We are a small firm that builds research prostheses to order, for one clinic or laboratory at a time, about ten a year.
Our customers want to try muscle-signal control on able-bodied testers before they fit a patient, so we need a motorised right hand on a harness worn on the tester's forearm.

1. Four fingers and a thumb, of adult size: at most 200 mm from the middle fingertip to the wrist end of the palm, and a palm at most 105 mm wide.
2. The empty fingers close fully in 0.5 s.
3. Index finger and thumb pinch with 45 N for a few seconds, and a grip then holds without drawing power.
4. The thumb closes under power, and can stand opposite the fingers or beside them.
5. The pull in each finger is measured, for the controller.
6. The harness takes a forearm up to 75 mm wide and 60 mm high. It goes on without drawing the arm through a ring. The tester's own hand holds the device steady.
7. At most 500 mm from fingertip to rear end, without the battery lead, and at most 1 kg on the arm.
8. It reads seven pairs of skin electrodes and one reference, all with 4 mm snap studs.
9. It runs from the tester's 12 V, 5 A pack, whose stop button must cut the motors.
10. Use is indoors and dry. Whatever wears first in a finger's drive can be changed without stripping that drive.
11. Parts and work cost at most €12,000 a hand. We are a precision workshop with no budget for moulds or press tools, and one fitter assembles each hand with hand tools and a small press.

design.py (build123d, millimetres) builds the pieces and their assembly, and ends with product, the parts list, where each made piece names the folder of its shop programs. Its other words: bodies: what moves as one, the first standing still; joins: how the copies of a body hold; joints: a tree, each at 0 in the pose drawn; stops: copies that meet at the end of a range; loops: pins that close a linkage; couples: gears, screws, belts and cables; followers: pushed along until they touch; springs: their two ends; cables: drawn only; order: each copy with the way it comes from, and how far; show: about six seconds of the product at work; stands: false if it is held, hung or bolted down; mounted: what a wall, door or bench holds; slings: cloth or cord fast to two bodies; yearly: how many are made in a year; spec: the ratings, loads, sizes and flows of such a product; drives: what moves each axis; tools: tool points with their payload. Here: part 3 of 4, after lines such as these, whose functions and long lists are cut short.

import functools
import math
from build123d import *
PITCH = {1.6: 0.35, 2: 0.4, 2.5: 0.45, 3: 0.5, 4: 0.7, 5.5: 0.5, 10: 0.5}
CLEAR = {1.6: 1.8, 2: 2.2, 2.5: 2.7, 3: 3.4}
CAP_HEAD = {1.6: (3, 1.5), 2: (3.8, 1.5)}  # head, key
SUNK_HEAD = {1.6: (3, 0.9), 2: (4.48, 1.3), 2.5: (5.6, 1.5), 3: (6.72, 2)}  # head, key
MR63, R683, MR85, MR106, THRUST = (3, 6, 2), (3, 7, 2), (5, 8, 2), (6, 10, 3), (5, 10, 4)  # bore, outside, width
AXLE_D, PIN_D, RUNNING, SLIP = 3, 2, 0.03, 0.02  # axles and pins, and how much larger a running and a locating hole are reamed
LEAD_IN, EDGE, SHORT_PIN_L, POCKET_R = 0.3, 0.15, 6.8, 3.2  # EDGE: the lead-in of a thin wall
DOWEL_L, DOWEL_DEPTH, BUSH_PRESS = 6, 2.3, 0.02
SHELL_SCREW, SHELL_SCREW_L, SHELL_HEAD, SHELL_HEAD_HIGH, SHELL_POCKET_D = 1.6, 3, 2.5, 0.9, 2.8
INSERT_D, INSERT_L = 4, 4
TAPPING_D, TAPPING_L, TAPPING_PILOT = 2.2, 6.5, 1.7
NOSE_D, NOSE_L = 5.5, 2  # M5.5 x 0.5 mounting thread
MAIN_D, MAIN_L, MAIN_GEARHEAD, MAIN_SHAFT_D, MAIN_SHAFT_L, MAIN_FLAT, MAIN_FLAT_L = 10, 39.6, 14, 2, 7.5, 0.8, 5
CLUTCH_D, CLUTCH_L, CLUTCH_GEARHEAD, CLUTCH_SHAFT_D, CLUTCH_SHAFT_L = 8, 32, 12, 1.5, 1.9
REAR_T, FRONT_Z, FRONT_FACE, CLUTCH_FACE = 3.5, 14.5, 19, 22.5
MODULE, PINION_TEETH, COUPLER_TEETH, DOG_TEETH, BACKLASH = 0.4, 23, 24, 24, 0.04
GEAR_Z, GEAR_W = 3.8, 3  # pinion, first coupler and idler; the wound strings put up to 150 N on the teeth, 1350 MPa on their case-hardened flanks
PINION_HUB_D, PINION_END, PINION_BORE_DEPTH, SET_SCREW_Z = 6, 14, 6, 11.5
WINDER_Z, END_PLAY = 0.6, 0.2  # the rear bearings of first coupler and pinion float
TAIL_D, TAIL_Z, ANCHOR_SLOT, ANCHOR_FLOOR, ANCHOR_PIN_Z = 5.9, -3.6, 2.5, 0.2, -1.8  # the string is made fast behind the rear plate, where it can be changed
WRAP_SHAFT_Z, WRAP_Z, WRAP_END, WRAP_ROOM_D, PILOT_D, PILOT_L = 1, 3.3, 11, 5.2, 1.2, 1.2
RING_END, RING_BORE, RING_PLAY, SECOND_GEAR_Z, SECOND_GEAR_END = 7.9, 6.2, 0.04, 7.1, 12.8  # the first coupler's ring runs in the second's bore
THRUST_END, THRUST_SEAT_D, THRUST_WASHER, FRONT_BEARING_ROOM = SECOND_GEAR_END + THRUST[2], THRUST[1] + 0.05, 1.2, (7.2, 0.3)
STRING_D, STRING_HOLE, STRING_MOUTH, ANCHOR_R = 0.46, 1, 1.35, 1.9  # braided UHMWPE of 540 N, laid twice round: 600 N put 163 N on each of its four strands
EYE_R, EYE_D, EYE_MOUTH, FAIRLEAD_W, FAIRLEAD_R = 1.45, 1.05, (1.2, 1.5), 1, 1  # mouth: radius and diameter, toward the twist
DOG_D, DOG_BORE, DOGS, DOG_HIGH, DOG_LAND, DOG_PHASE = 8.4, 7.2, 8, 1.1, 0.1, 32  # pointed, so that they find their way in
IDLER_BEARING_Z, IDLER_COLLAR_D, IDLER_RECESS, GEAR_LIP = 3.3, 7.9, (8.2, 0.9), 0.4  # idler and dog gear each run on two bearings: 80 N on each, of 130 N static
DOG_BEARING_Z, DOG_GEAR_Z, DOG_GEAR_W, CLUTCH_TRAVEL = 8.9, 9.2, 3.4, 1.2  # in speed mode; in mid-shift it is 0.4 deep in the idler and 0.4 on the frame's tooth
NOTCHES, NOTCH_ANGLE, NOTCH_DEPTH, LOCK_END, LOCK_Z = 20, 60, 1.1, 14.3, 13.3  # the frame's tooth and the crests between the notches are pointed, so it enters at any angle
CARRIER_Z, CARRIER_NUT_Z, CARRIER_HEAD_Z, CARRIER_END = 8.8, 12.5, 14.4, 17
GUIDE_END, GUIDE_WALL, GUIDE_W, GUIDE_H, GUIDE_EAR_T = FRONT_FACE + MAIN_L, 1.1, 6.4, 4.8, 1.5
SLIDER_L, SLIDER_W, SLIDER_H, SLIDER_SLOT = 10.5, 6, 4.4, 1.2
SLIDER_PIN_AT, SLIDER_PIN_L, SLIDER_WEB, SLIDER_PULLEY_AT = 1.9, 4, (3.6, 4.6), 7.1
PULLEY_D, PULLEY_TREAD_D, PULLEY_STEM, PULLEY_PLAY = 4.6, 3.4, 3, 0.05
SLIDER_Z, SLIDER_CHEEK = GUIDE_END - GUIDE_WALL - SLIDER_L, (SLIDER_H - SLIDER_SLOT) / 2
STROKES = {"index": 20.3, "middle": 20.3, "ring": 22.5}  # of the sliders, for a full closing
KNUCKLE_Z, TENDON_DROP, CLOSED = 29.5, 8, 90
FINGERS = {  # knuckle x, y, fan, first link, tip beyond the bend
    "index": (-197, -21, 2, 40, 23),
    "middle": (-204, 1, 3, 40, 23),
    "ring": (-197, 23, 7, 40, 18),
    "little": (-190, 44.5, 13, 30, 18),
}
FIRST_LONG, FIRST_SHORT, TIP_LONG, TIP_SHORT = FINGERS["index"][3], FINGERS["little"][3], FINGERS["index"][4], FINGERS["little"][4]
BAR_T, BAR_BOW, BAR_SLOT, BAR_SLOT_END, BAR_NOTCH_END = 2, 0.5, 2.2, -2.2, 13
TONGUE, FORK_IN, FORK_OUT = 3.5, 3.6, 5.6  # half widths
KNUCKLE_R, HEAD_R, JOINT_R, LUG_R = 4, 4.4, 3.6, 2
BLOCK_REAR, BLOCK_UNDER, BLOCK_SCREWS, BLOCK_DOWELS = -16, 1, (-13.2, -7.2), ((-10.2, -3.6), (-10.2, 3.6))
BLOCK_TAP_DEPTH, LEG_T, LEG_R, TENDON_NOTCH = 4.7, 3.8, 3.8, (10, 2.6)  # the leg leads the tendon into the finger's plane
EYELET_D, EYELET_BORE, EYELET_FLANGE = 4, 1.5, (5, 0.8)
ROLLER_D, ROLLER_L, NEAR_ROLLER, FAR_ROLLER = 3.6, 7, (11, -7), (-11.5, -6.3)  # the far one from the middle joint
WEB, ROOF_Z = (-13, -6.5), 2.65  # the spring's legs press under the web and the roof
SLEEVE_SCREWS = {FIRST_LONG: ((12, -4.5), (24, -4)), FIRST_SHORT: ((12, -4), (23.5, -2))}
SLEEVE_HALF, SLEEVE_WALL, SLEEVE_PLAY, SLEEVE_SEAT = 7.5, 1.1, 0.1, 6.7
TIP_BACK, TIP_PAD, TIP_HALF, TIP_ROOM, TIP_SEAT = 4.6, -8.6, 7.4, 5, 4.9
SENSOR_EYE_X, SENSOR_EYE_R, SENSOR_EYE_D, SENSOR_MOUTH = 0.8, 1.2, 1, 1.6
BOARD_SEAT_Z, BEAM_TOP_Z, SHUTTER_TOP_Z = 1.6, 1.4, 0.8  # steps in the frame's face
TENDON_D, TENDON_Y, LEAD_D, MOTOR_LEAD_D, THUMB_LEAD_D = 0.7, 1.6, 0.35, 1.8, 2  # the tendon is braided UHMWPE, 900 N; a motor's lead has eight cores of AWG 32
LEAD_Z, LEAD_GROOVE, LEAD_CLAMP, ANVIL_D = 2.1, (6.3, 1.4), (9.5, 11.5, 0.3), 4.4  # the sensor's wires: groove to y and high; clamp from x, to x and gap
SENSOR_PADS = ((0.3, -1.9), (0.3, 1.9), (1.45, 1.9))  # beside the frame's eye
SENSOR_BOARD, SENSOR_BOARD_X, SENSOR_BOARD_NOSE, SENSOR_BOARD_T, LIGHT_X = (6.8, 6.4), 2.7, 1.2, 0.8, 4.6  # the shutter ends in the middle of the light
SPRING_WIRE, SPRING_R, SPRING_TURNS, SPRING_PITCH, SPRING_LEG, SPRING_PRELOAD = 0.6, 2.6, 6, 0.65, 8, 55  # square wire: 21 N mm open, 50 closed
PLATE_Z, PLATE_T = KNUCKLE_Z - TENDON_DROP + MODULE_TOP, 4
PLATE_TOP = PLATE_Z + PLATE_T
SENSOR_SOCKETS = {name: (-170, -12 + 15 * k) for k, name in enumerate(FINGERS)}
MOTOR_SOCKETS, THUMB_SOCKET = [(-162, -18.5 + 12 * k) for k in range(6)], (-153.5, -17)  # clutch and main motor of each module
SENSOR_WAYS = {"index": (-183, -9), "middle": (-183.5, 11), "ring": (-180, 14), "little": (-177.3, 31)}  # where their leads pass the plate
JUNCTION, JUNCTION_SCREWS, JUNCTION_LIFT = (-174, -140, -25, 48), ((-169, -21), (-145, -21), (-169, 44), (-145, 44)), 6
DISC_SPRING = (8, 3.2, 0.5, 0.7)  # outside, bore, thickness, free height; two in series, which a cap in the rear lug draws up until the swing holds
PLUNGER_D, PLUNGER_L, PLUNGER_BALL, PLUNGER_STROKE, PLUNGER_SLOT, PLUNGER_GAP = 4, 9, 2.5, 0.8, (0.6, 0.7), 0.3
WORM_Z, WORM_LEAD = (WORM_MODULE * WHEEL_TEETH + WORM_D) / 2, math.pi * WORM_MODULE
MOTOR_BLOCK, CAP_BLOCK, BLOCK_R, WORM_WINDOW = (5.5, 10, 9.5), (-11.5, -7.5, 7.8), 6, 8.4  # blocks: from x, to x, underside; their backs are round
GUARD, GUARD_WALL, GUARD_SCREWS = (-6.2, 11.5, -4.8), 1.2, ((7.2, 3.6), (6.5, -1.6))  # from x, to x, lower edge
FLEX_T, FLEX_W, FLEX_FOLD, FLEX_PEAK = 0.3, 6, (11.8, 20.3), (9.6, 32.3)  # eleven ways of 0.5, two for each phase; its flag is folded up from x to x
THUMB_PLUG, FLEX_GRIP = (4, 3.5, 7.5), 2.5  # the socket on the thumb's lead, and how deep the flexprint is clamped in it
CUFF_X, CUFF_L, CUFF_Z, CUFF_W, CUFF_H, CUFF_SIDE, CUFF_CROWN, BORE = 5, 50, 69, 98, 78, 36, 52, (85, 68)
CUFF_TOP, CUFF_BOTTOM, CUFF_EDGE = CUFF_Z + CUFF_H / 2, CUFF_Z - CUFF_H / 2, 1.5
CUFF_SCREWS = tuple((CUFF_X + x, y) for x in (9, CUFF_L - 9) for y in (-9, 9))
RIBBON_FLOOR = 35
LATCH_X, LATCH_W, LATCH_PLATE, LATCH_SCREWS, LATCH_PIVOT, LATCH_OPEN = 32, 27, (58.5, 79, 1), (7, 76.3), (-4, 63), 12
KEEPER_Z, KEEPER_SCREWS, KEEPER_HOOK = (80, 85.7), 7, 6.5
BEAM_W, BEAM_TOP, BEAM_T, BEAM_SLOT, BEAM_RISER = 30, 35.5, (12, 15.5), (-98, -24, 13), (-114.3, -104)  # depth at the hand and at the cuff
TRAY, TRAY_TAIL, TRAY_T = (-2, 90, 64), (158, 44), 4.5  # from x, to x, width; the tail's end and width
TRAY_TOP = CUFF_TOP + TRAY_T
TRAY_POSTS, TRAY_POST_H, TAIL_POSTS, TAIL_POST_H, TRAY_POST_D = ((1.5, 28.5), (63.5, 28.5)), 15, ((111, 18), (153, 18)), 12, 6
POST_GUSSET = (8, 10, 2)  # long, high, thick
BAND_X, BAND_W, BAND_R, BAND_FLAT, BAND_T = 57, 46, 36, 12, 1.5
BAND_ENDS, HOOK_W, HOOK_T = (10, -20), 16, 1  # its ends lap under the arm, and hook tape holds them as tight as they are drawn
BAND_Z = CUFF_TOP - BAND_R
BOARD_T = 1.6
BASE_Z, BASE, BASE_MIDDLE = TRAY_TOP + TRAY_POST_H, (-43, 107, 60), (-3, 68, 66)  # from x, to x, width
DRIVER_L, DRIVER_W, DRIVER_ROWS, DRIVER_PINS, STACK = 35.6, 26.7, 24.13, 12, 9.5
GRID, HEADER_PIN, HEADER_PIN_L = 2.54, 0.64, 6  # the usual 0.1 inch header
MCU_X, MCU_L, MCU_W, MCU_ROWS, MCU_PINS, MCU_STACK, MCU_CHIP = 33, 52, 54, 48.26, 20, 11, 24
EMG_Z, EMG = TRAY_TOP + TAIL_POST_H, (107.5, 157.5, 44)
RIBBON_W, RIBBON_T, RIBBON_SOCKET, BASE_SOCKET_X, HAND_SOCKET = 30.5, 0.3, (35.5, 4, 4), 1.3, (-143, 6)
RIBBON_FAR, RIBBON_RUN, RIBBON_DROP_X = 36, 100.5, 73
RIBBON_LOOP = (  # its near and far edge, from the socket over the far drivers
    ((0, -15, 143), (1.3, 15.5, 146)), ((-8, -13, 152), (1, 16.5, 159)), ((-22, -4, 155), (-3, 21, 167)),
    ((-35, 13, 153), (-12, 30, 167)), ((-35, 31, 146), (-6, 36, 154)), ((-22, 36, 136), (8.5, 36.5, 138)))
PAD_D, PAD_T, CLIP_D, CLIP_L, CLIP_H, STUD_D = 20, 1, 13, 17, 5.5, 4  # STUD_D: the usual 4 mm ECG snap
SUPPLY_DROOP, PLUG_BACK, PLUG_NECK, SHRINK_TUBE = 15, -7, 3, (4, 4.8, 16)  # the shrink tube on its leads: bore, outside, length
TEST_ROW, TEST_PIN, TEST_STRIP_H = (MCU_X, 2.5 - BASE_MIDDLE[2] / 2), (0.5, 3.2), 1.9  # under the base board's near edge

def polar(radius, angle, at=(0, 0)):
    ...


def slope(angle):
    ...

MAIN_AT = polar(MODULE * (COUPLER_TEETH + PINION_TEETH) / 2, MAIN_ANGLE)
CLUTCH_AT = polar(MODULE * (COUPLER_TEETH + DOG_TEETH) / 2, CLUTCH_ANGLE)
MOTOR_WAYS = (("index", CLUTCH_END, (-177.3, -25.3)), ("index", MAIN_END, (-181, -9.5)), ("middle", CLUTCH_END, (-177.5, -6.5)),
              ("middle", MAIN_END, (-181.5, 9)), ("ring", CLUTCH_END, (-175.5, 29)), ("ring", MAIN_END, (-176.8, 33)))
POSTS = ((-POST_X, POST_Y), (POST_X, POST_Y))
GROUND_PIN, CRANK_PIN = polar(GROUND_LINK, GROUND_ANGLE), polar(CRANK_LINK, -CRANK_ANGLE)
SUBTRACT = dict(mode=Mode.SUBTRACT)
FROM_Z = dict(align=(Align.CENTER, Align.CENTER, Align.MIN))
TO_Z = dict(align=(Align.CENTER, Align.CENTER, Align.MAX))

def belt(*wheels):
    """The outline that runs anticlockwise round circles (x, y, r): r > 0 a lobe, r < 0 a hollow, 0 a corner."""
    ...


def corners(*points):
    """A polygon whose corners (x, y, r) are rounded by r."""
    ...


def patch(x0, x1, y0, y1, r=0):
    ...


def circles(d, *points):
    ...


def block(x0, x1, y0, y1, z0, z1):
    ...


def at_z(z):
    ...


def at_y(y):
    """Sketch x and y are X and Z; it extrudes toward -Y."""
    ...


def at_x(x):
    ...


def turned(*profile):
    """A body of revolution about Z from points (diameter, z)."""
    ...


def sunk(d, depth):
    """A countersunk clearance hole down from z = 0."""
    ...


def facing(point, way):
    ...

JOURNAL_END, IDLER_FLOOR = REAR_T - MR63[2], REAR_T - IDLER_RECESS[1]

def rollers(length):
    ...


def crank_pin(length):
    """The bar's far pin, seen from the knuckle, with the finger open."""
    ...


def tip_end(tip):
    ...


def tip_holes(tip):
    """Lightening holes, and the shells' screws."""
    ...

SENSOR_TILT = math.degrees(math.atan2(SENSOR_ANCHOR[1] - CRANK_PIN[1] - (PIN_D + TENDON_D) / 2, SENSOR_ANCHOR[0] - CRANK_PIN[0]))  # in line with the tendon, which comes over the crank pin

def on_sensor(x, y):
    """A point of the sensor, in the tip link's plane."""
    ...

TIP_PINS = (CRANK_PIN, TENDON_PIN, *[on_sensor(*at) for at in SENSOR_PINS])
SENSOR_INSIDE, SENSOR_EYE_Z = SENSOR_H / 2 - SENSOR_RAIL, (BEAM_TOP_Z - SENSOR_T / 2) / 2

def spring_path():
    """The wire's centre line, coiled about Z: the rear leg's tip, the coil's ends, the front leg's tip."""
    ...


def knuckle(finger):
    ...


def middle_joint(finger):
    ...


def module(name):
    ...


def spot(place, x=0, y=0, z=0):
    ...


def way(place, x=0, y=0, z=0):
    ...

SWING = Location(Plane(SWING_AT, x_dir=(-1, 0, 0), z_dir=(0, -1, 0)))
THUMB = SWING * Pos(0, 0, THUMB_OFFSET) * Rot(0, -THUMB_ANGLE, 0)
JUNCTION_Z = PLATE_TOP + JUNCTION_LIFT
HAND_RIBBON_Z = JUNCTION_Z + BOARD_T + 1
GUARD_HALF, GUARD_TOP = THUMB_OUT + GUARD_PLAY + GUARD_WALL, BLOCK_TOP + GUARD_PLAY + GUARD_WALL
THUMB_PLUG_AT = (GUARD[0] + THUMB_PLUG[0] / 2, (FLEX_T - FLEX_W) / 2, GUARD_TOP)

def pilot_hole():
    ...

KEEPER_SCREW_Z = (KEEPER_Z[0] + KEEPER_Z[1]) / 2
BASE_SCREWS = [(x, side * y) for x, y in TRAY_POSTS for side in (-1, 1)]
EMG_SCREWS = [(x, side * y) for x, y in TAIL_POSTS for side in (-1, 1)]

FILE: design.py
def make_tray():
    (x0, x1, wide), (end, narrow), (long, tall, thick) = TRAY, TRAY_TAIL, POST_GUSSET
    near = ((x0, -wide / 2, 3), (x1, -wide / 2, 2), (x1, -narrow / 2, 2), (end, -narrow / 2, 3))
    with BuildPart() as tray:
        extrude(at_z(CUFF_TOP) * corners(*near, *[(x, -y, r) for x, y, r in near[::-1]]), TRAY_T)
        for x, y in BASE_SCREWS:
            for turn in (0 if x < CUFF_X + CUFF_L / 2 else 180, -math.copysign(90, y)):  # gussets, along and across
                extrude(Pos(x, y, TRAY_TOP) * Rot(90, turn, 0) * corners((2, 0), (2 + long, 0), (2, tall)), thick / 2, both=True)
        for points, high in ((BASE_SCREWS, TRAY_POST_H), (EMG_SCREWS, TAIL_POST_H)):
            with Locations(*[(x, y, TRAY_TOP) for x, y in points]):
                add(turned((0, 0), (TRAY_POST_D + 1, 0), (TRAY_POST_D, 1), (TRAY_POST_D, high), (0, high)))
            with Locations(*[(x, y, TRAY_TOP + high) for x, y in points]):
                add(pilot_hole(), **SUBTRACT)
        with Locations(*[(x, y, TRAY_TOP) for x, y in CUFF_SCREWS]):
            add(sunk(3, TRAY_T), **SUBTRACT)
    return tray.part


BAND_NEAR_R = BAND_R - (BAND_T + HOOK_T) / 2  # the near side ends inside the far one


def make_arm_band():
    """Loop-faced fabric; its middle is bonded under the tray."""
    top, half = BAND_R - BAND_T / 2, BAND_FLAT / 2
    inner = top + BAND_T - 2 * BAND_NEAR_R
    with BuildPart() as band:
        with BuildSketch(Plane.YZ):
            with BuildLine():
                Line((BAND_ENDS[0], inner), (-half, inner))
                TangentArc((-half, inner), (-half, top), tangent=(-1, 0))
                Line((-half, top), (half, top))
                TangentArc((half, top), (half, -top), tangent=(1, 0))
                Line((half, -top), (BAND_ENDS[1], -top))
            trace(line_width=BAND_T)
        extrude(amount=BAND_W, dir=(1, 0, 0))
    return band.part


def make_hook_tape():
    return block(0, BAND_W, BAND_FLAT / 2 - HOOK_W, BAND_FLAT / 2, BAND_T - BAND_R, BAND_T + HOOK_T - BAND_R)


# Boards on the tray


def base_outline():
    (x0, x1, wide), (m0, m1, wider) = BASE, BASE_MIDDLE
    near = ((x0, -wide / 2), (m0, -wide / 2), (m0, -wider / 2), (m1, -wider / 2), (m1, -wide / 2), (x1, -wide / 2))
    return corners(*[(x, y, 1) for x, y in near], *[(x, -y, 1) for x, y in near[::-1]])


def make_base_board():
    with BuildPart() as board:
        extrude(base_outline(), BOARD_T)
        extrude(circles(CLEAR[2.5], *BASE_SCREWS), BOARD_T, **SUBTRACT)
    return board.part


def make_emg_board():
    with BuildPart() as board:
        extrude(patch(*EMG[:2], -EMG[2] / 2, EMG[2] / 2, 2), BOARD_T)
        extrude(circles(CLEAR[2.5], *EMG_SCREWS), BOARD_T, **SUBTRACT)
    return board.part


# Bought parts


def socket(key, depth):
    with BuildPart() as tool:
        with BuildSketch():
            RegularPolygon(key / 2, 6, major_radius=False)
        extrude(amount=-depth)
    return tool.part


def shank(d, length):
    return (0, -length), (0.76 * d, -length), (d, 0.12 * d - length)


def make_cap_screw(d, length):
    head, key = CAP_HEAD[d]
    with BuildPart() as screw:
        add(turned(*shank(d, length), (d, 0), (head, 0), (head, 0.9 * d), (head - 0.2 * d, d), (0, d)))
        with Locations((0, 0, d)):
            add(socket(key, 0.55 * d), **SUBTRACT)
    return screw.part


def make_sunk_screw(d, length):
    head, key = SUNK_HEAD[d]
    with BuildPart() as screw:
        add(turned(*shank(d, length), (d, (d - head) / 2), (head, 0), (0, 0)))
        add(socket(key, 0.44 * d), **SUBTRACT)
    return screw.part


def pan_head(body, head, high):
    with BuildPart() as screw:
        add(turned(*body, (head, 0), (head, 0.45 * high), (0.6 * head, high), (0, high)))
        with Locations((0, 0, high)):
            for turn in (0, 90):
                Box(0.5 * head, 0.12 * head, high, rotation=(0, 0, turn), **SUBTRACT)
    return screw.part


def make_pan_screw(length):
    return pan_head((*shank(2, length), (2, 0)), 4, 1.6)


def make_tapping_screw():
    return pan_head(((0, -TAPPING_L), (0.4, -TAPPING_L), (TAPPING_D, 1.76 - TAPPING_L), (TAPPING_D, 0)), 4.2, 1.83)


def make_shell_screw():
    with BuildPart() as screw:
        add(turned(*shank(SHELL_SCREW, SHELL_SCREW_L), (SHELL_SCREW, 0), (SHELL_HEAD, 0), (SHELL_HEAD, SHELL_HEAD_HIGH - 0.3), (SHELL_HEAD - 0.6, SHELL_HEAD_HIGH), (0, SHELL_HEAD_HIGH)))
        with Locations((0, 0, SHELL_HEAD_HIGH)):
            Box(2 * SHELL_HEAD, 0.4, SHELL_HEAD_HIGH, **SUBTRACT)
    return screw.part


def make_set_screw(d, key):
    with BuildPart() as screw:
        add(turned(*shank(d, 2), (d, 0), (0, 0)))
        add(socket(key, 0.78), **SUBTRACT)
    return screw.part


@functools.cache
def make_dowel(d, length):
    return turned((0, 0), (0.8 * d, 0), (d, 0.1 * d), (d, length - 0.1 * d), (0.8 * d, length), (0, length))


def ring(inside, outside, z0, z1):
    return turned((inside, z0), (outside, z0), (outside, z1), (inside, z1))


@functools.cache
def make_inner_ring(size):
    bore, outside, width = size
    return ring(bore, (bore + outside) / 2 - 0.4, 0, width)


@functools.cache
def make_outer_ring(size):
    bore, outside, width = size
    return ring((bore + outside) / 2 - 0.3, outside, 0, width)


def make_thrust_shaft_washer():
    return ring(THRUST[0], THRUST[1] - 0.2, 0, THRUST_WASHER)


def make_thrust_housing_washer():
    """With the balls in their cage."""
    return ring(THRUST[0] + 0.2, THRUST[1], THRUST_WASHER + 0.05, THRUST[2])


def make_eyelet():
    """Its bore flares to both ends; the flange stands on z = 0."""
    (flange, high), mouth = EYELET_FLANGE, EYELET_D / 2 - 0.3
    with BuildPart() as eyelet:
        with BuildSketch(Plane.XZ):
            with BuildLine():
                Polyline((mouth, high), (flange / 2, high), (flange / 2, 0), (EYELET_D / 2, 0), (EYELET_D / 2, -LEG_T), (mouth, -LEG_T))
                ThreePointArc((mouth, -LEG_T), (EYELET_BORE / 2, (high - LEG_T) / 2), (mouth, high))
            make_face()
        revolve(axis=Axis.Z)
    return eyelet.part


def make_disc_spring():
    """At its free height; its inner rim lies on z = 0."""
    outside, bore, thick, high = DISC_SPRING
    return turned((bore, 0), (outside, high - thick), (outside, high), (bore, thick))


def make_insert():
    return ring(3, INSERT_D, -INSERT_L, 0)


def make_spacer():
    return ring(CLEAR[2], 4, 0, JUNCTION_LIFT)

def gearmotor(d, length, gearhead, shaft_d):
    with BuildPart() as case:
        add(turned((shaft_d + 0.06, -NOSE_L), (NOSE_D, -NOSE_L), (NOSE_D, 0), (d, 0), (d, gearhead - 0.15), (d - 0.3, gearhead), (d, gearhead + 0.15), (d, length - 1.5), (d - 0.4, length - 1.5),
                   (d - 0.4, length), (0, length), (0, 3), (shaft_d + 0.06, 3)))
    return case.part


def make_main_motor():
    return gearmotor(MAIN_D, MAIN_L, MAIN_GEARHEAD, MAIN_SHAFT_D)


def make_main_shaft():
    end = -NOSE_L - MAIN_SHAFT_L
    with BuildPart() as shaft:
        add(turned((0, end), (MAIN_SHAFT_D - 0.3, end), (MAIN_SHAFT_D, end + 0.15), (MAIN_SHAFT_D, 2.95), (0, 2.95)))
        add(block(MAIN_FLAT, 2, -2, 2, end, end + MAIN_FLAT_L), **SUBTRACT)
    return shaft.part


def make_clutch_motor():
    return gearmotor(CLUTCH_D, CLUTCH_L, CLUTCH_GEARHEAD, CLUTCH_SHAFT_D)


def make_clutch_shaft():
    return turned((0, -NOSE_L - CLUTCH_SHAFT_L), (CLUTCH_SHAFT_D, -NOSE_L - CLUTCH_SHAFT_L), (CLUTCH_SHAFT_D, 2.95), (0, 2.95))


def make_flexprint():
    """The thumb motor's flexible lead: from its terminals along its back, then folded up into a flag whose tail goes into the socket."""
    end, top, (near, far), mouth = MOTOR_BLOCK[1] + MAIN_L, WORM_Z + MAIN_D / 2, FLEX_FOLD, GUARD[0] + THUMB_PLUG[0]
    low, high = (GUARD_TOP + (THUMB_PLUG[2] + side * FLEX_W) / 2 for side in (-1, 1))
    with BuildPart() as lead:
        extrude(Plane.XZ * corners((near, top), (end, top, FLEX_T), (end, WORM_Z), (end + FLEX_T, WORM_Z), (end + FLEX_T, top + FLEX_T, 2 * FLEX_T), (near, top + FLEX_T)), FLEX_W / 2, both=True)
        extrude(at_y(FLEX_T - FLEX_W / 2) * corners((near, top), (far, top), (far, top + FLEX_T), (*FLEX_PEAK, 0.8), (mouth + 3, high), (mouth - FLEX_GRIP, high), (mouth - FLEX_GRIP, low), (near, low)), FLEX_T)
    return lead.part


def make_thumb_plug():
    long, _, high = THUMB_PLUG
    with BuildPart() as plug:
        Box(*THUMB_PLUG, **FROM_Z)
        chamfer(plug.edges().group_by(Axis.Z)[-1], 0.4)
        add(block(long / 2 - FLEX_GRIP, long, -FLEX_T / 2, FLEX_T / 2, (high - FLEX_W) / 2, (high + FLEX_W) / 2), **SUBTRACT)
    return plug.part


def make_plunger_body():
    r, (slot, deep) = PLUNGER_BALL / 2, PLUNGER_SLOT
    lip, room = 0.12 * r, 0.6 * PLUNGER_L
    mouth = 2 * math.sqrt(r * r - (r - PLUNGER_STROKE - lip) ** 2) + 0.04
    with BuildPart() as body:
        add(turned((0, -PLUNGER_L), (PLUNGER_D - 0.6, -PLUNGER_L), (PLUNGER_D, 0.3 - PLUNGER_L), (PLUNGER_D, -0.3), (PLUNGER_D - 0.6, 0), (mouth, 0), (mouth, -lip), (2 * r + 0.1, -lip), (2 * r + 0.1, -room), (0, -room)))
        with Locations((0, 0, -PLUNGER_L)):
            Box(2 * PLUNGER_D, slot, 2 * deep, **SUBTRACT)
    return body.part


def make_plunger_ball():
    with BuildPart() as ball:
        with Locations((0, 0, PLUNGER_STROKE - 0.02 - PLUNGER_BALL / 2)):
            Sphere(PLUNGER_BALL / 2)
    return ball.part


# The latch's pieces: x along the arm, -y out of the cuff's side, z as in the product


LEVER_Y, LEVER_Z, LEVER_CHEEK, BAIL_D, BAIL_PLAY = (-7, -5.8), (52, 70.5), (2, -2.5), 2, 0.2  # cheek: thickness, to y


def make_latch_base():
    (z0, z1, t), (y, z), half = LATCH_PLATE, LATCH_PIVOT, LATCH_W / 2 - 1 - LEVER_CHEEK[0]
    with BuildPart() as base:
        extrude(Plane.XZ * patch(-LATCH_W / 2, LATCH_W / 2, z0, z1, 2.5), t)
        extrude(Plane.YZ * belt((y, z, 1.5), (-t, z - 1.5, 0), (-t, z + 1.5, 0)), half - 0.1, both=True)
        extrude(Plane.YZ * circles(1.5, LATCH_PIVOT), half + LEVER_CHEEK[0] - 0.1, both=True)
        extrude(Plane.XZ * circles(2.4, *[(x, LATCH_SCREWS[1]) for x in (-LATCH_SCREWS[0], LATCH_SCREWS[0])]), t, **SUBTRACT)
    return base.part


def make_latch_lever():
    """Pressed in below its pivot, against its spring, it rocks the bail off the keeper's hook."""
    half, (cheek, back) = LATCH_W / 2 - 1, LEVER_CHEEK
    with BuildPart() as lever:
        extrude(at_y(back) * patch(-half, half, *LEVER_Z, 1.5), back - LEVER_Y[0])
        extrude(at_y(LEVER_Y[0]) * patch(-7, 7, LEVER_Z[0] + 3, LEVER_Z[1] - 4, 1), 0.7)  # the thumb's pad
        add(block(cheek - half, half - cheek, LEVER_Y[1], 0, *LEVER_Z), **SUBTRACT)
        extrude(Plane.YZ * circles(1.6, LATCH_PIVOT), half, both=True, **SUBTRACT)
    return lever.part


def make_latch_bail():
    """A wire loop round the lever, with a lip to press."""
    x, y, top, low = LATCH_W / 2, LATCH_PIVOT[0], KEEPER_Z[1] + BAIL_PLAY + BAIL_D / 2, LEVER_Z[0] - BAIL_D / 2
    with BuildPart() as bail:
        with BuildLine(at_y(y)) as path:
            FilletPolyline((-x, low), (x, low), (x, top), (-x, top), radius=2.5, close=True)
        with BuildSketch(Plane((0, y, low), z_dir=(1, 0, 0))):
            Circle(BAIL_D / 2)
        sweep(path=path.line)
        extrude(at_y(y + 0.5) * patch(-x + 3, x - 3, low - 3, low - 0.2, 1), 1.6)
    return bail.part


def make_latch_keeper():
    z0, z1 = KEEPER_Z
    with BuildPart() as keeper:
        extrude(Plane.XZ * patch(-LATCH_W / 2 + 3, LATCH_W / 2 - 3, z0, z1, 1), 1)
        extrude(Plane.YZ * corners((0, z0), (0, z1), (-KEEPER_HOOK, z1), (-KEEPER_HOOK, z1 - 0.5), (-1, z0)), 4, both=True)  # its ramp pushes the bail aside as the door shuts
        extrude(Plane.XZ * circles(2.4, (-KEEPER_SCREWS, KEEPER_SCREW_Z), (KEEPER_SCREWS, KEEPER_SCREW_Z)), 1, **SUBTRACT)
    return keeper.part


def header_pins(pins, rows, *points, side=HEADER_PIN):
    with BuildSketch() as sketch:
        with Locations(*points):
            Rectangle((pins - 1) * GRID + side, (rows - 1) * GRID + side)
    return sketch.sketch


def make_driver():
    with BuildPart() as driver:
        Box(DRIVER_L, DRIVER_W, BOARD_T, **FROM_Z)
        extrude(header_pins(DRIVER_PINS, 1, (0, -DRIVER_ROWS / 2), (0, DRIVER_ROWS / 2)), -HEADER_PIN_L)
    return driver.part


def make_driver_parts():
    """Processor, gate driver, transistors and chokes on a driver."""
    with BuildPart() as parts:
        for x0, x1, y0, y1, high in ((-13, -6, -4, 3, 1), (-6, 14, -0.6, 0, 0.3), (-3, 2, 0, 5, 1.8), (-4, 0, -7, -0.6, 0.9), (3, 6, -6, -0.6, 0.9), (4, 7, 0, 6.5, 0.9),
                                     (8, 11, -6, -0.6, 0.9), (9, 12, 0, 6.5, 0.9), (14, 16, -5, 5, 1.4), (-12, -8, 3, 7.5, 0.6), (-16, -13, -7, -1, 0.6)):
            add(block(x0, x1, y0, y1, 0, high))
    return parts.part


def make_socket_strip(pins, rows, high):
    with BuildPart() as strip:
        Box(pins * GRID, rows * GRID, high, **FROM_Z)
        extrude(at_z(high) * header_pins(pins, rows, (0, 0), side=HEADER_PIN - 0.03), -HEADER_PIN_L - 0.5, **SUBTRACT)  # its contacts grip the pins
    return strip.part


def make_pin_row(pins, rows):
    """The soldered tails of a module's header."""
    with BuildPart() as row:
        Box((pins - 1) * GRID, (rows - 1) * GRID + 0.2, 0.05, **FROM_Z)
        with GridLocations(GRID, GRID, pins, rows):
            Box(1.2, 1.2, 1, **FROM_Z)
    return row.part


def make_test_pins():
    with BuildPart() as strip:
        Box(MCU_PINS * GRID, GRID, TEST_STRIP_H, **TO_Z)
        with Locations((0, 0, -TEST_STRIP_H)), GridLocations(GRID, GRID, MCU_PINS, 1):
            Cylinder(TEST_PIN[0] / 2, TEST_PIN[1], **TO_Z)
    return strip.part


def make_mcu_module():
    with BuildPart() as board:
        Box(MCU_L, MCU_W, BOARD_T, **FROM_Z)
        extrude(header_pins(MCU_PINS, 2, (0, -MCU_ROWS / 2), (0, MCU_ROWS / 2)), -HEADER_PIN_L)
        with Locations((-20, -10, BOARD_T), (-20, -3, BOARD_T), (-20, 10, BOARD_T), (20, 12, BOARD_T), (20, -8, BOARD_T)):
            Box(3, 4, 1, **FROM_Z)
    return board.part


def make_mcu_chip():
    with BuildPart() as chip:
        Box(MCU_CHIP, MCU_CHIP, 1.5, **FROM_Z)
        chamfer(chip.edges().group_by(Axis.Z)[-1], 0.3)
    return chip.part


def make_upright_socket():
    long, wide, high = RIBBON_SOCKET
    with BuildPart() as body:
        Box(wide, long, high, **FROM_Z)
        add(block(-RIBBON_T / 2, RIBBON_T / 2, -RIBBON_W / 2, RIBBON_W / 2, 1, high), **SUBTRACT)
    return body.part


def make_flat_socket():
    long, wide, _ = RIBBON_SOCKET
    with BuildPart() as body:
        Box(wide + 1, long, 2, **FROM_Z)
        add(block(-1.5, wide, -RIBBON_W / 2, RIBBON_W / 2, 1 - RIBBON_T / 2, 1 + RIBBON_T / 2), **SUBTRACT)
    return body.part


def ribbon_section(near, far, along):
    across = Vector(far) - Vector(near)
    thick = across.cross(Vector(along)).normalized() * (RIBBON_T / 2)
    return Face(Wire.make_polygon([Vector(near) - thick, Vector(far) - thick, Vector(far) + thick, Vector(near) + thick]))


def make_ribbon():
    """From the base board over the far drivers, back along the stack, round the band, through the cuff and along the beam; its folds are square"""
    half, t, top, bed = RIBBON_W / 2, RIBBON_T / 2, BASE_Z + BOARD_T, RIBBON_FLOOR + RIBBON_T / 2
    x0, run_top, mouth = RIBBON_LOOP[-1][0][0], RIBBON_RUN + RIBBON_W, top + RIBBON_SOCKET[2] + 1
    edges = [((BASE_SOCKET_X, -half, mouth), (BASE_SOCKET_X, half, mouth)), *RIBBON_LOOP, ((x0, RIBBON_FAR, run_top), (x0 + RIBBON_W, RIBBON_FAR, run_top))]
    middles = [(Vector(a) + Vector(b)) / 2 for a, b in edges]
    alongs = [(0, 0, 1), *[b - a for a, b in zip(middles, middles[2:])], (0, 0, -1)]
    hand_x, hand_y = HAND_SOCKET
    beam = ((CUFF_X - 3, 0, bed), (-8, 0.2, bed + 0.8), (-25, 1, bed + 4.5), (-50, 3, bed + 8), (-75, 4.8, bed + 11), (-95, hand_y, HAND_RIBBON_Z), (BEAM_RISER[1], hand_y, HAND_RIBBON_Z))
    round_r, centre = BAND_Z - bed, (BAND_FLAT / 2 + 3, BAND_Z)
    with BuildPart() as ribbon:
        add(block(BASE_SOCKET_X - t, BASE_SOCKET_X + t, -half, half, top + 1, mouth))
        loft([ribbon_section(*pair, along) for pair, along in zip(edges, alongs)])
        add(block(x0, RIBBON_DROP_X + half, RIBBON_FAR - t, RIBBON_FAR + t, RIBBON_RUN, run_top))
        with BuildSketch(at_x(RIBBON_DROP_X)):
            with BuildLine():
                down = TangentArc((RIBBON_FAR, RIBBON_RUN), (RIBBON_FAR + 4, RIBBON_RUN - 11), tangent=(0, -1))
                side = TangentArc(down @ 1, polar(round_r, 0, centre), tangent=down % 1)
                ThreePointArc(side @ 1, polar(round_r, -45, centre), polar(round_r, -90, centre))
            trace(line_width=RIBBON_T)
        extrude(amount=half, both=True)
        add(block(CUFF_X - 3, RIBBON_DROP_X + half, -half, centre[0], bed - t, bed + t))
        add(block(CUFF_X - 3, RIBBON_DROP_X - half - 1, -half, half, bed - t, bed + t))
        loft([ribbon_section((x, y - half, z), (x, y + half, z), (-1, 0, 0)) for x, y, z in beam])
        add(block(hand_x - 1.5, BEAM_RISER[1], hand_y - half, hand_y + half, HAND_RIBBON_Z - t, HAND_RIBBON_Z + t))
    return ribbon.part


def make_electrode():
    with BuildPart() as pad:
        extrude(belt((0, 0, PAD_D / 2), (PAD_D / 2 + 1, 0, 3)), PAD_T)
        add(turned((0, PAD_T), (9, PAD_T), (9, PAD_T + 0.5), (STUD_D, PAD_T + 0.5), (STUD_D, PAD_T + 3.2), (STUD_D - 1, PAD_T + 3.7), (0, PAD_T + 3.7)))
    return pad.part


def make_clip():
    low = PAD_T + 0.5
    with BuildPart() as clip:
        loft([at_z(low + z) * belt((0, 0, CLIP_D / 2 - inset), (CLIP_L - 2 - 3 * inset, 0, 2 - inset / 3)) for z, inset in ((0, 0), (CLIP_H - 2.5, 0), (CLIP_H - 0.8, 0.8), (CLIP_H, 2.4))], ruled=True)
        extrude(at_z(low) * circles(STUD_D, (0, 0)), 3.4, **SUBTRACT)
    return clip.part


def make_supply_plug():
    with BuildPart() as plug:
        Box(-2 * PLUG_BACK, 9, 3.5)
        add(block(-2, 7, -1.5, 1.5, 1.75, 2.5))  # its key
        add(block(2, 7, -3.7, 3.7, -1, 1), **SUBTRACT)
        extrude(at_x(PLUG_BACK) * circles(SHRINK_TUBE[0], (0, 0)), -PLUG_NECK)
    return plug.part


def make_shrink_tube():
    bore, outside, length = SHRINK_TUBE
    return ring(bore, outside, 0, length)


# Where each copy lies, what it moves with, and how it goes in

PLACES, BODIES = {}, {"frame": []}
JOINS, JOINTS, LOOPS, COUPLES, STOPS, SPRINGS, FOLLOWERS, DRIVES, TOOLS, CABLES = ([] for _ in range(10))
HERE = Location()
X, Y, Z, BACK, NEAR, DOWN = (1, 0, 0), (0, 1, 0), (0, 0, 1), (-1, 0, 0), (0, -1, 0), (0, 0, -1)
SIDES = (-1, 1)


def put(piece, place, body="frame"):
    PLACES.setdefault(piece, []).append(place)
    BODIES.setdefault(body, []).append(f"{piece}-{len(PLACES[piece])}")
    return BODIES[body][-1]


def join(how, first, *others):
    JOINS.extend([first, other, how] for other in others)


def step(copies, place=None, side=Z, travel=20):
    copies = [copies] if isinstance(copies, str) else list(copies)
    return {"put": copies, "from": way(place, *side), "travel": travel} if place else {"put": copies}


def group(name, steps, place, side, travel=20):
    return {"group": name, "steps": steps}, step("@" + name, place, side, travel)


def joint(name, kind, on, place, axis, **more):
    JOINTS.append({"name": name, "type": kind, "on": on, "moves": name, "at": spot(place), "axis": way(place, *axis), **more})


def couple(follows, drive, ratio, **how):
    COUPLES.append({"follows": follows, "drive": drive, "ratio": round(ratio, 6), **how})


def bearing(size, place, inner_body, shaft, outer_body, hub=None):
    """Pressed on its shaft, with the outer ring floating; or pressed into a hub that turns, and bonded on the shaft that stands."""
    rings = put(f"{size} inner ring", place, inner_body), put(f"{size} outer ring", place, outer_body)
    join("glue" if hub else "press", rings[0], shaft)
    if hub:
        join("press", rings[1], hub)
    return rings


def cross_pin(d, length, place, at, body, link, end=None):
    """A pin along y, pressed into its link to a depth stop that centres it, or that leaves its near end at that y."""
    pin = put(f"Pin {d} x {length}", place * facing((at[0], end or -length / 2, at[1]), Y), body)
    join("press", pin, link)
    return pin


def knuckle_bushes(place, inside, body, link):
    """Each is pressed home on its flange, from its own side."""
    bushes = [put("Knuckle bush", place * facing((0, side * inside, 0), (0, side, 0)), body) for side in SIDES]
    join("press", link, *bushes)
    return [step(bush, place, (0, side, 0)) for bush, side in zip(bushes, SIDES)]


def dowels(points, z, side, plate):
    """Pressed in until they are flush with the face at z."""
    pins = [put(f"Pin {PIN_D} x {DOWEL_L}", facing((x, y, z), side) * Pos(0, 0, -DOWEL_L)) for x, y in points]
    join("press", plate, *pins)
    return step(pins, HERE, side)


def side_screws(place, points, seat_y, body, screw="Shell screw"):
    """The small screws of a shell, and their two steps."""
    return [step([put(screw, place * facing((x, side * seat_y, z), (0, side, 0)), body) for x, z in points], place, (0, side, 0), 6) for side in SIDES]


def upright(at, angle, y):
    """A flat piece set up in a finger's plane, its x at an angle and its thickness toward -y."""
    x, z = polar(1, angle)
    return Location(Plane((at[0], y, at[1]), x_dir=(x, 0, z), z_dir=NEAR))


def heading(start, end):
    return math.degrees(math.atan2(end[1] - start[1], end[0] - start[0]))


def meshed(phase, at, count, other_at, other_count):
    """The turn of a gear whose teeth lie in the gaps of another."""
    line = heading(at, other_at)
    return line + 180 + ((line - phase) * count + 180) / other_count


def cable(d, finish, *points):
    """Points are (body, place); the cable heads from each point's neighbour to the next."""
    ats = [Vector(at) for _, at in points]
    ways = [(b - a).normalized() for a, b in zip(ats[:1] + ats, ats[1:] + ats[-1:])]
    CABLES.append({"d": d, "finish": finish, "through": [[body, list(at), [round(v, 3) for v in along]] for (body, at), along in zip(points, ways)]})


def fixed(*points, on="frame"):
    return [(on, point) for point in points]


def slider_place(name):
    return module(name) * Location(Plane((0, SLIDER_H / 2, SLIDER_Z), x_dir=Z, z_dir=NEAR))


PINION_PHASE = 180  # its set screw looks outward


def drive_module(name):
    m, knuckle_joint = module(name), f"{name} knuckle"
    rotor, first, second, idle, clutch, carry, dog, slide, sheave = (f"{name} {part}" for part in (
        "rotor", "first coupler", "second coupler", "idler", "clutch", "carrier", "dog gear", "slider", "pulley"))
    main, side = m * Pos(*MAIN_AT), m * Pos(*CLUTCH_AT)
    first_phase = meshed(PINION_PHASE, MAIN_AT, PINION_TEETH, (0, 0), COUPLER_TEETH)
    first_phase %= 360 / COUPLER_TEETH
    idler_phase = meshed(first_phase, (0, 0), COUPLER_TEETH, CLUTCH_AT, DOG_TEETH)
    idler_phase -= round((idler_phase - DOG_PHASE) * DOG_TEETH / 360) * 360 / DOG_TEETH
    second_phase = meshed(0, CLUTCH_AT, DOG_TEETH, (0, 0), COUPLER_TEETH) % (360 / COUPLER_TEETH)

    front, rear, guide = put("Front plate", m), put("Rear plate", m), put("Guide", m)
    motor = put("Main motor", main * Pos(0, 0, FRONT_FACE)), put("Main motor shaft", main * Pos(0, 0, FRONT_FACE) * Rot(0, 0, PINION_PHASE), rotor)
    shifter = put("Clutch motor", side * Pos(0, 0, CLUTCH_FACE)), put("Clutch motor shaft", side * Pos(0, 0, CLUTCH_FACE), clutch)
    pinion = put("Pinion", main * Rot(0, 0, PINION_PHASE), rotor)
    set_screw = put("Set screw M2", main * Rot(0, 0, PINION_PHASE) * facing((MAIN_FLAT + 2, 0, SET_SCREW_Z), X), rotor)
    winder, twister = m * Rot(0, 0, first_phase), m * Rot(0, 0, second_phase)
    coupler, shaft, wide = put("First coupler", winder, first), put("Wrapping shaft", m, first), put("Second coupler", twister, second)
    idler, idler_post = put("Idler", side * Rot(0, 0, idler_phase), idle), put("Idler post", side)
    screw, carrier, dog_gear = put("Lead screw", side, clutch), put("Carrier", side, carry), put("Dog gear", side, dog)
    slider, pulley_place = put("Slider", slider_place(name), slide), slider_place(name) * Pos(SLIDER_PULLEY_AT, 0, 0)
    pulley, string_pin = put("Pulley", pulley_place, sheave), put(f"Pin {PIN_D} x {SLIDER_PIN_L}", slider_place(name) * Pos(SLIDER_PIN_AT, 0, (SLIDER_H - SLIDER_PIN_L) / 2), slide)
    thrust = put("Thrust shaft washer", m * Pos(0, 0, SECOND_GEAR_END), second), put("Thrust housing washer", m * Pos(0, 0, SECOND_GEAR_END))
    front_rings = bearing("MR85", m * Pos(0, 0, FRONT_FACE - MR85[2]), second, wide, "frame")
    winder_rings, pinion_rings = bearing("MR106", m * Pos(0, 0, WINDER_Z), first, coupler, "frame"), bearing("MR63", main * Pos(0, 0, JOURNAL_END), rotor, pinion, "frame")
    in_idler = [bearing("683", side * Pos(0, 0, IDLER_BEARING_Z + k * R683[2]), "frame", idler_post, idle, idler) for k in (0, 1)]
    in_dog = [bearing("683", side * Pos(0, 0, DOG_BEARING_Z + k * R683[2]), carry, carrier, dog, dog_gear) for k in (1, 0)]
    anchor_pin = put(f"Pin {PIN_D} x {DOWEL_L}", winder * facing((0, -DOWEL_L / 2, ANCHOR_PIN_Z), Y), first)
    join("press", thrust[0], wide)
    join("glue", coupler, shaft, anchor_pin)
    join("press", string_pin, slider)
    join("press", idler_post, rear)
    join("glue", screw, shifter[1])

    # In speed mode the frame's tooth leaves the second coupler its play only; in force mode it turns all round with the first
    held = {"range": [-DOG_PLAY, DOG_PLAY]}
    for body, on, place, more in ((first, "frame", m, {}), (rotor, "frame", main, {}), (idle, "frame", side, {}), (second, "frame", m, held), (clutch, "frame", side, {"range": [0, FORCE_MODE]})):
        joint(body, "hinge", on, place * Pos(0, 0, GEAR_Z), Z, **more)
    joint(carry, "slide", "frame", side * Pos(0, 0, CARRIER_HEAD_Z), Z, range=[-CLUTCH_TRAVEL, 0])
    joint(dog, "hinge", carry, side * Pos(0, 0, DOG_GEAR_Z), Z)
    joint(slide, "slide", "frame", slider_place(name), X, range=[-STROKES[name], 0])
    joint(sheave, "hinge", slide, pulley_place, Z)
    couple(slide, knuckle_joint, -STROKES[name] / CLOSED, cable=True)  # the tendon's arm is 10.5 to 14; its mean
    couple(first, slide, -wrapping(name) / STROKES[name], cable=True)  # the strings wrap the shaft, slowly at first; the mean ratio
    couple(rotor, first, -COUPLER_TEETH / PINION_TEETH, between=[pinion, coupler])
    couple(idle, first, -COUPLER_TEETH / DOG_TEETH, between=[idler, coupler])
    couple(dog, second, -COUPLER_TEETH / DOG_TEETH, between=[dog_gear, wide])
    couple(carry, clutch, -PITCH[2] / 360, between=[carrier, screw])
    STOPS.append({"joint": carry, "at": 0, "between": [carrier, front]})
    # Two gears, from 1.74 mN m x 64 less 45% of losses: speed mode gives the 180 deg/s, with 0.85 N m; force mode gives the torque, at about 30 deg/s.
    # There the strings twist to 460 N, and the controller stops at 600 N. The open finger's arm is the least.
    DRIVES.append({"joint": knuckle_joint, "by": list(motor), "rated": 4.6, "peak": 6, "speed": 180})
    DRIVES.append({"joint": clutch, "by": list(shifter), "rated": 0.02, "peak": 0.05, "speed": 4000})  # 90 N on the carrier; shifting under a full grip takes 50

    for hand, across in ((hand, across * STRING_D / 2) for hand in SIDES for across in SIDES):  # the four strands
        cable(STRING_D, "white plastic", (first, spot(winder, hand * (PIN_D + STRING_D) / 2, across, ANCHOR_PIN_Z)), *[(first, spot(winder, hand * ANCHOR_R, across, z)) for z in (ANCHOR_FLOOR, WRAP_Z)],
              *[(second, spot(twister, hand * EYE_R, across, z)) for z in (WRAP_END - 1, WRAP_END, SECOND_GEAR_END, FRONT_FACE)],
              (slide, spot(slider_place(name), SLIDER_PIN_AT, hand * (PIN_D + STRING_D) / 2, SLIDER_H / 2 - across)))

    return [
        step(front), *group(f"{name} twister", [step(wide), step(thrust, m, Z)], m, DOWN), step(front_rings, m, Z), step(motor, m, Z),
        *group(f"{name} shifter", [step(shifter), step(screw, m, DOWN)], m, Z),
        *group(f"{name} clutch gear", [step(dog_gear), *[step(rings, m, DOWN) for rings in in_dog], step(carrier, m, Z)], m, DOWN),
        *group(f"{name} pinion", [step(pinion), step(pinion_rings, m, DOWN)], m, DOWN), step(set_screw, main * Rot(0, 0, PINION_PHASE), X, 6),
        *group(f"{name} rear plate", [step(rear), step(idler_post, m, Z),
                                      *group(f"{name} winder", [step(coupler), step(shaft, m, Z), step(winder_rings, m, DOWN), step(anchor_pin, winder, Y)], m, Z),
                                      *group(f"{name} idler gear", [step(idler), *[step(rings, m, Z) for rings in in_idler]], m, Z)], m, DOWN),
        step([put("Screw M2 x 8", m * facing((x, y, 0), DOWN)) for x, y in POSTS], m, DOWN),
        *group(f"{name} guide", [step(guide), *group(f"{name} runner", [step(slider), step([string_pin, pulley], slider_place(name), Z)], m, DOWN, 50)], m, Z, 50),
        step([put("Screw M1.6 x 5", m * Pos(x, y, FRONT_FACE + GUIDE_EAR_T)) for x, y in POSTS], m, Z),
    ]


FORCE_MODE = round(CLUTCH_TRAVEL / PITCH[2] * 360)  # of the lead screw
DOG_PLAY = round(math.degrees((LOCK_Z - LOCK_END + NOTCH_DEPTH) * slope(NOTCH_ANGLE / 2) / (DOG_D / 2)) * DOG_TEETH / COUPLER_TEETH, 1)


def wrapping(name):
    """Degrees of the first coupler for a full closing in speed mode."""
    free = WRAP_END - WRAP_Z
    return math.degrees(math.sqrt((free + STROKES[name]) ** 2 - free ** 2) / ((PIN_D + STRING_D) / 2))


PINCH = 45  # N, of one module at stall; the differential shares it between two fingers


def finger(name):
    length, tip = FINGERS[name][3:]
    k, j, little, size = knuckle(name), middle_joint(name), length == FIRST_SHORT, "Long" if tip == TIP_LONG else "Short"
    first, outer, coupling = f"{name} knuckle", f"{name} middle joint", f"{name} bar"
    sensor = j * upright(on_sensor(0, 0), SENSOR_TILT, 0)
    coil = k * upright((length, ROOF_Z - SPRING_R - SPRING_WIRE / 2), 0, 0)

    base, eyelet = put("Knuckle block", k), put("Eyelet", k * facing((BLOCK_REAR, 0, -TENDON_DROP), BACK))
    link, cover = put("Little first link" if little else "First link", k, first), put("Little sleeve" if little else "Sleeve", k, first)
    tie = put("Little bar" if little else "Bar", k * upright(GROUND_PIN, heading(GROUND_PIN, crank_pin(length)), BAR_T / 2), coupling)
    end = put(f"{size} tip link", j, outer)
    shells = [put(f"{size} tip shell {hand}", j, outer) for hand in ("right", "left")]
    axle, ground = cross_pin(AXLE_D, 12, k, (0, 0), "frame", base), cross_pin(PIN_D, SHORT_PIN_L, k, GROUND_PIN, "frame", base)
    wheels = [put("Roller", k * facing((x, 0, z), Y), first) for x, z in rollers(length)]
    wheel_pins = [cross_pin(PIN_D, 10, k, at, first, link) for at in rollers(length)]
    middle = cross_pin(AXLE_D, 12, j, (0, 0), first, link)
    crank, *tendon_pins = (cross_pin(PIN_D, SHORT_PIN_L, j, at, outer, end) for at in TIP_PINS)
    spring, bush = put("Finger spring", coil, first), put("Middle bush", j * facing((0, 0, 0), Y), outer)
    frame, board = put("Sensor frame", sensor, outer), put("Sensor board", sensor * Pos(SENSOR_BOARD_X, 0, BOARD_SEAT_Z), outer)
    eye = put("Photointerrupter", sensor * Pos(LIGHT_X, 0, BOARD_SEAT_Z), outer)
    join("glue", eyelet, base)
    join("press", bush, end)
    join("glue", board, frame)  # on its rails, clear of the beam
    join("solder", eye, board)

    joint(first, "hinge", "frame", k, Y, range=[0, CLOSED])
    joint(outer, "hinge", first, j, Y)
    joint(coupling, "hinge", "frame", k * Pos(GROUND_PIN[0], 0, GROUND_PIN[1]), Y)
    LOOPS.append({"between": [coupling, outer], "at": spot(j, CRANK_PIN[0], 0, CRANK_PIN[1]), "axis": way(j, *Y)})
    STOPS.extend({"joint": first, "at": at, "between": [link, base]} for at in (0, CLOSED))
    SPRINGS.append({"copy": spring, "from": [first, spot(coil, *spring_path()[0])], "to": [outer, spot(coil, *spring_path()[3])]})
    TOOLS.append({"on": end, "at": spot(j, tip_end(tip)[0], 0, tip_end(tip)[1]), "payload_kg": round(PINCH / 9.81 / (2 if name in ("ring", "little") else 1), 2)})

    return [
        step(base), step(eyelet, k, BACK), step(tie, k, X), step(ground, k, Y),
        *group(f"{name} first link", [step(link), *knuckle_bushes(k, FORK_IN, first, link)], k, X, 50), step(axle, k, Y),
        step(wheels, k, DOWN), step(wheel_pins, k, Y), step(cover, k, X, 50), *side_screws(k, SLEEVE_SCREWS[length], SLEEVE_SEAT, first),
        *group(f"{name} tip", [step(end), step(frame, j, DOWN), step(tendon_pins, j, Y), *group(f"{name} sensor", [step(board), step(eye, j, Y)], j, NEAR),
                               step(spring, j, BACK), step(bush, j, Y)], k, X),
        step(middle, k, Y), step(crank, k, Y), *[step(shell, j, (0, side, 0)) for shell, side in zip(shells, SIDES)], *side_screws(j, tip_holes(tip)[1], TIP_SEAT, outer),
    ]


def on_pulley(name, angle):
    return f"{name} slider", spot(slider_place(name), *polar((PULLEY_TREAD_D + TENDON_D) / 2, angle, (SLIDER_PULLEY_AT, 0)), SLIDER_H / 2)


def tendon(name, side=0):
    """One strand, from the knuckle's eyelet over both rollers, beside the bar and between spring and crank pin to the sensor's eye."""
    k, j, first, outer, hand = knuckle(name), middle_joint(name), f"{name} knuckle", f"{name} middle joint", side or -1
    y, (ahead, eye) = hand * TENDON_Y, (on_sensor(x, hand * out) for x, out in ((-3, TENDON_D), (SENSOR_EYE_X, SENSOR_EYE_R + TENDON_D / 2)))
    return [*fixed(*[spot(k, x, side * TENDON_D / 2, -TENDON_DROP) for x in (BLOCK_REAR - EYELET_FLANGE[1], BLOCK_REAR + LEG_T)]),
            *fixed(*[spot(k, x, y, z + (ROLLER_D + TENDON_D) / 2 + 0.1) for x, z in rollers(FINGERS[name][3])], on=first),
            *fixed(spot(j, -2, y, -4.2), spot(j, CRANK_PIN[0], y, -3.8), spot(j, ahead[0], y / 2, ahead[1]), spot(j, eye[0], -SENSOR_EYE_Z, eye[1]), on=outer)]


def sensor_wire(name, n, pad, side):
    """From its pad under the shell's clamp, along the groove, and round the knuckle in a loop of slack to one side of the block."""
    k, j, length, z, groove = knuckle(name), middle_joint(name), FINGERS[name][3], LEAD_Z + n * LEAD_D, -(FORK_OUT + LEAD_GROOVE[0]) / 2
    (x, pad_z), clamp, out = on_sensor(*pad), -TONGUE - LEAD_D / 2, -FORK_OUT - 1.5 + n * LEAD_D
    return [*fixed(spot(j, x, -BOARD_SEAT_Z - SENSOR_BOARD_T, pad_z), spot(j, x, clamp - 0.4, pad_z + 1.2), spot(j, LEAD_CLAMP[1] + 1, clamp - 0.2, z), *[spot(j, at, clamp, z) for at in LEAD_CLAMP[1::-1]],
                   spot(j, JOINT_R + 1.5, groove + 0.2, z), on=f"{name} middle joint"),
            *fixed(*[spot(k, at, groove, z) for at in (length + 1, length - 3, length / 2, 4, 1)], on=f"{name} knuckle"),
            *fixed(spot(k, -3, out, 0), spot(k, -5, out, -5), spot(k, -8, out, -5), *([spot(k, -10, 0, n / 2 - 2)] if side > 0 else []), spot(k, -10, side * (FORK_OUT + 1), n / 2 - 1))]


def up_to(socket_at, window):
    """Through a window of the palm plate, over the junction board's edge and down into a socket."""
    top = JUNCTION_Z + BOARD_T
    return fixed((*window, PLATE_Z - 1), (*window, PLATE_TOP + 2), (min(window[0], JUNCTION[0] - 1.5), window[1], top + 1.5), ((window[0] + socket_at[0]) / 2, (window[1] + socket_at[1]) / 2, top + 6), (*socket_at, top + 4), (*socket_at, top))

def hand_cables():
    for name in ("index", "middle"):  # both strands of the loop pull the one finger
        one, other = (tendon(name, side) for side in SIDES)
        cable(TENDON_D, "red plastic", *one[::-1], *[on_pulley(name, angle) for angle in (90, 180, 270)], *other)
    cable(TENDON_D, "red plastic", *tendon("ring")[::-1], *[on_pulley("ring", angle) for angle in (220, 180, 145)], *tendon("little"))
    for name, window in SENSOR_WAYS.items():
        for n, colour, pad in zip((-1, 0, 1), ("red", "white", "black"), SENSOR_PADS):
            socket_at, gap = ((x, y + n / 2) for x, y in (SENSOR_SOCKETS[name], window))
            cable(LEAD_D, f"{colour} plastic", *sensor_wire(name, n, pad, math.copysign(1, FINGERS[name][1] - window[1])), ("frame", (*gap, KNUCKLE_Z - 1)), *up_to(socket_at, gap))
    for socket_at, (name, at, window) in zip(MOTOR_SOCKETS, MOTOR_WAYS):
        end = spot(module(name), *at)
        cable(MOTOR_LEAD_D, "white plastic", *fixed((end[0], (end[1] + window[1]) / 2, end[2]), (end[0] - 1.5, (end[1] + window[1]) / 2, end[2] + 0.5)), *up_to(socket_at, window))
    top, (plug_x, plug_y, _) = JUNCTION_Z + BOARD_T, THUMB_PLUG_AT  # the thumb's lead crosses both of its joints on their axes, and so keeps its length
    cable(THUMB_LEAD_D, "white plastic", *fixed((*THUMB_SOCKET, top), (*THUMB_SOCKET, top + 4), (-146, -23, top + 4.5), (-132, -25, PLATE_TOP + 3.5), (-120, -25, PLATE_TOP + 1.7), (-112, -25, PLATE_TOP + 1.7),
                                               (-110, -30, 39), (-112.5, -34.5, 31), (-116, -35.5, 24), (-113.5, -34, 17.5), (-108, -29, 13), (-108, -20.5, 10), spot(SWING, -22)),
          *fixed(spot(SWING, -16.5, -1, 5.5), spot(SWING, -17.5, -5.5, 14), spot(SWING, -14, -12, 16.5), spot(SWING, -5, -14, 16.5), on="thumb swing"),  # round the index module's rear corner
          *fixed(spot(THUMB, 2, -GUARD_HALF - 4, 1), spot(THUMB, 4, -GUARD_HALF - 2, 7), spot(THUMB, plug_x, -GUARD_HALF - 2, WORM_Z + 3), spot(THUMB, plug_x, -GUARD_HALF, GUARD_TOP + 1.5),
                 spot(THUMB, plug_x, plug_y - THUMB_PLUG[1] / 2, GUARD_TOP + 3), on="thumb base"))
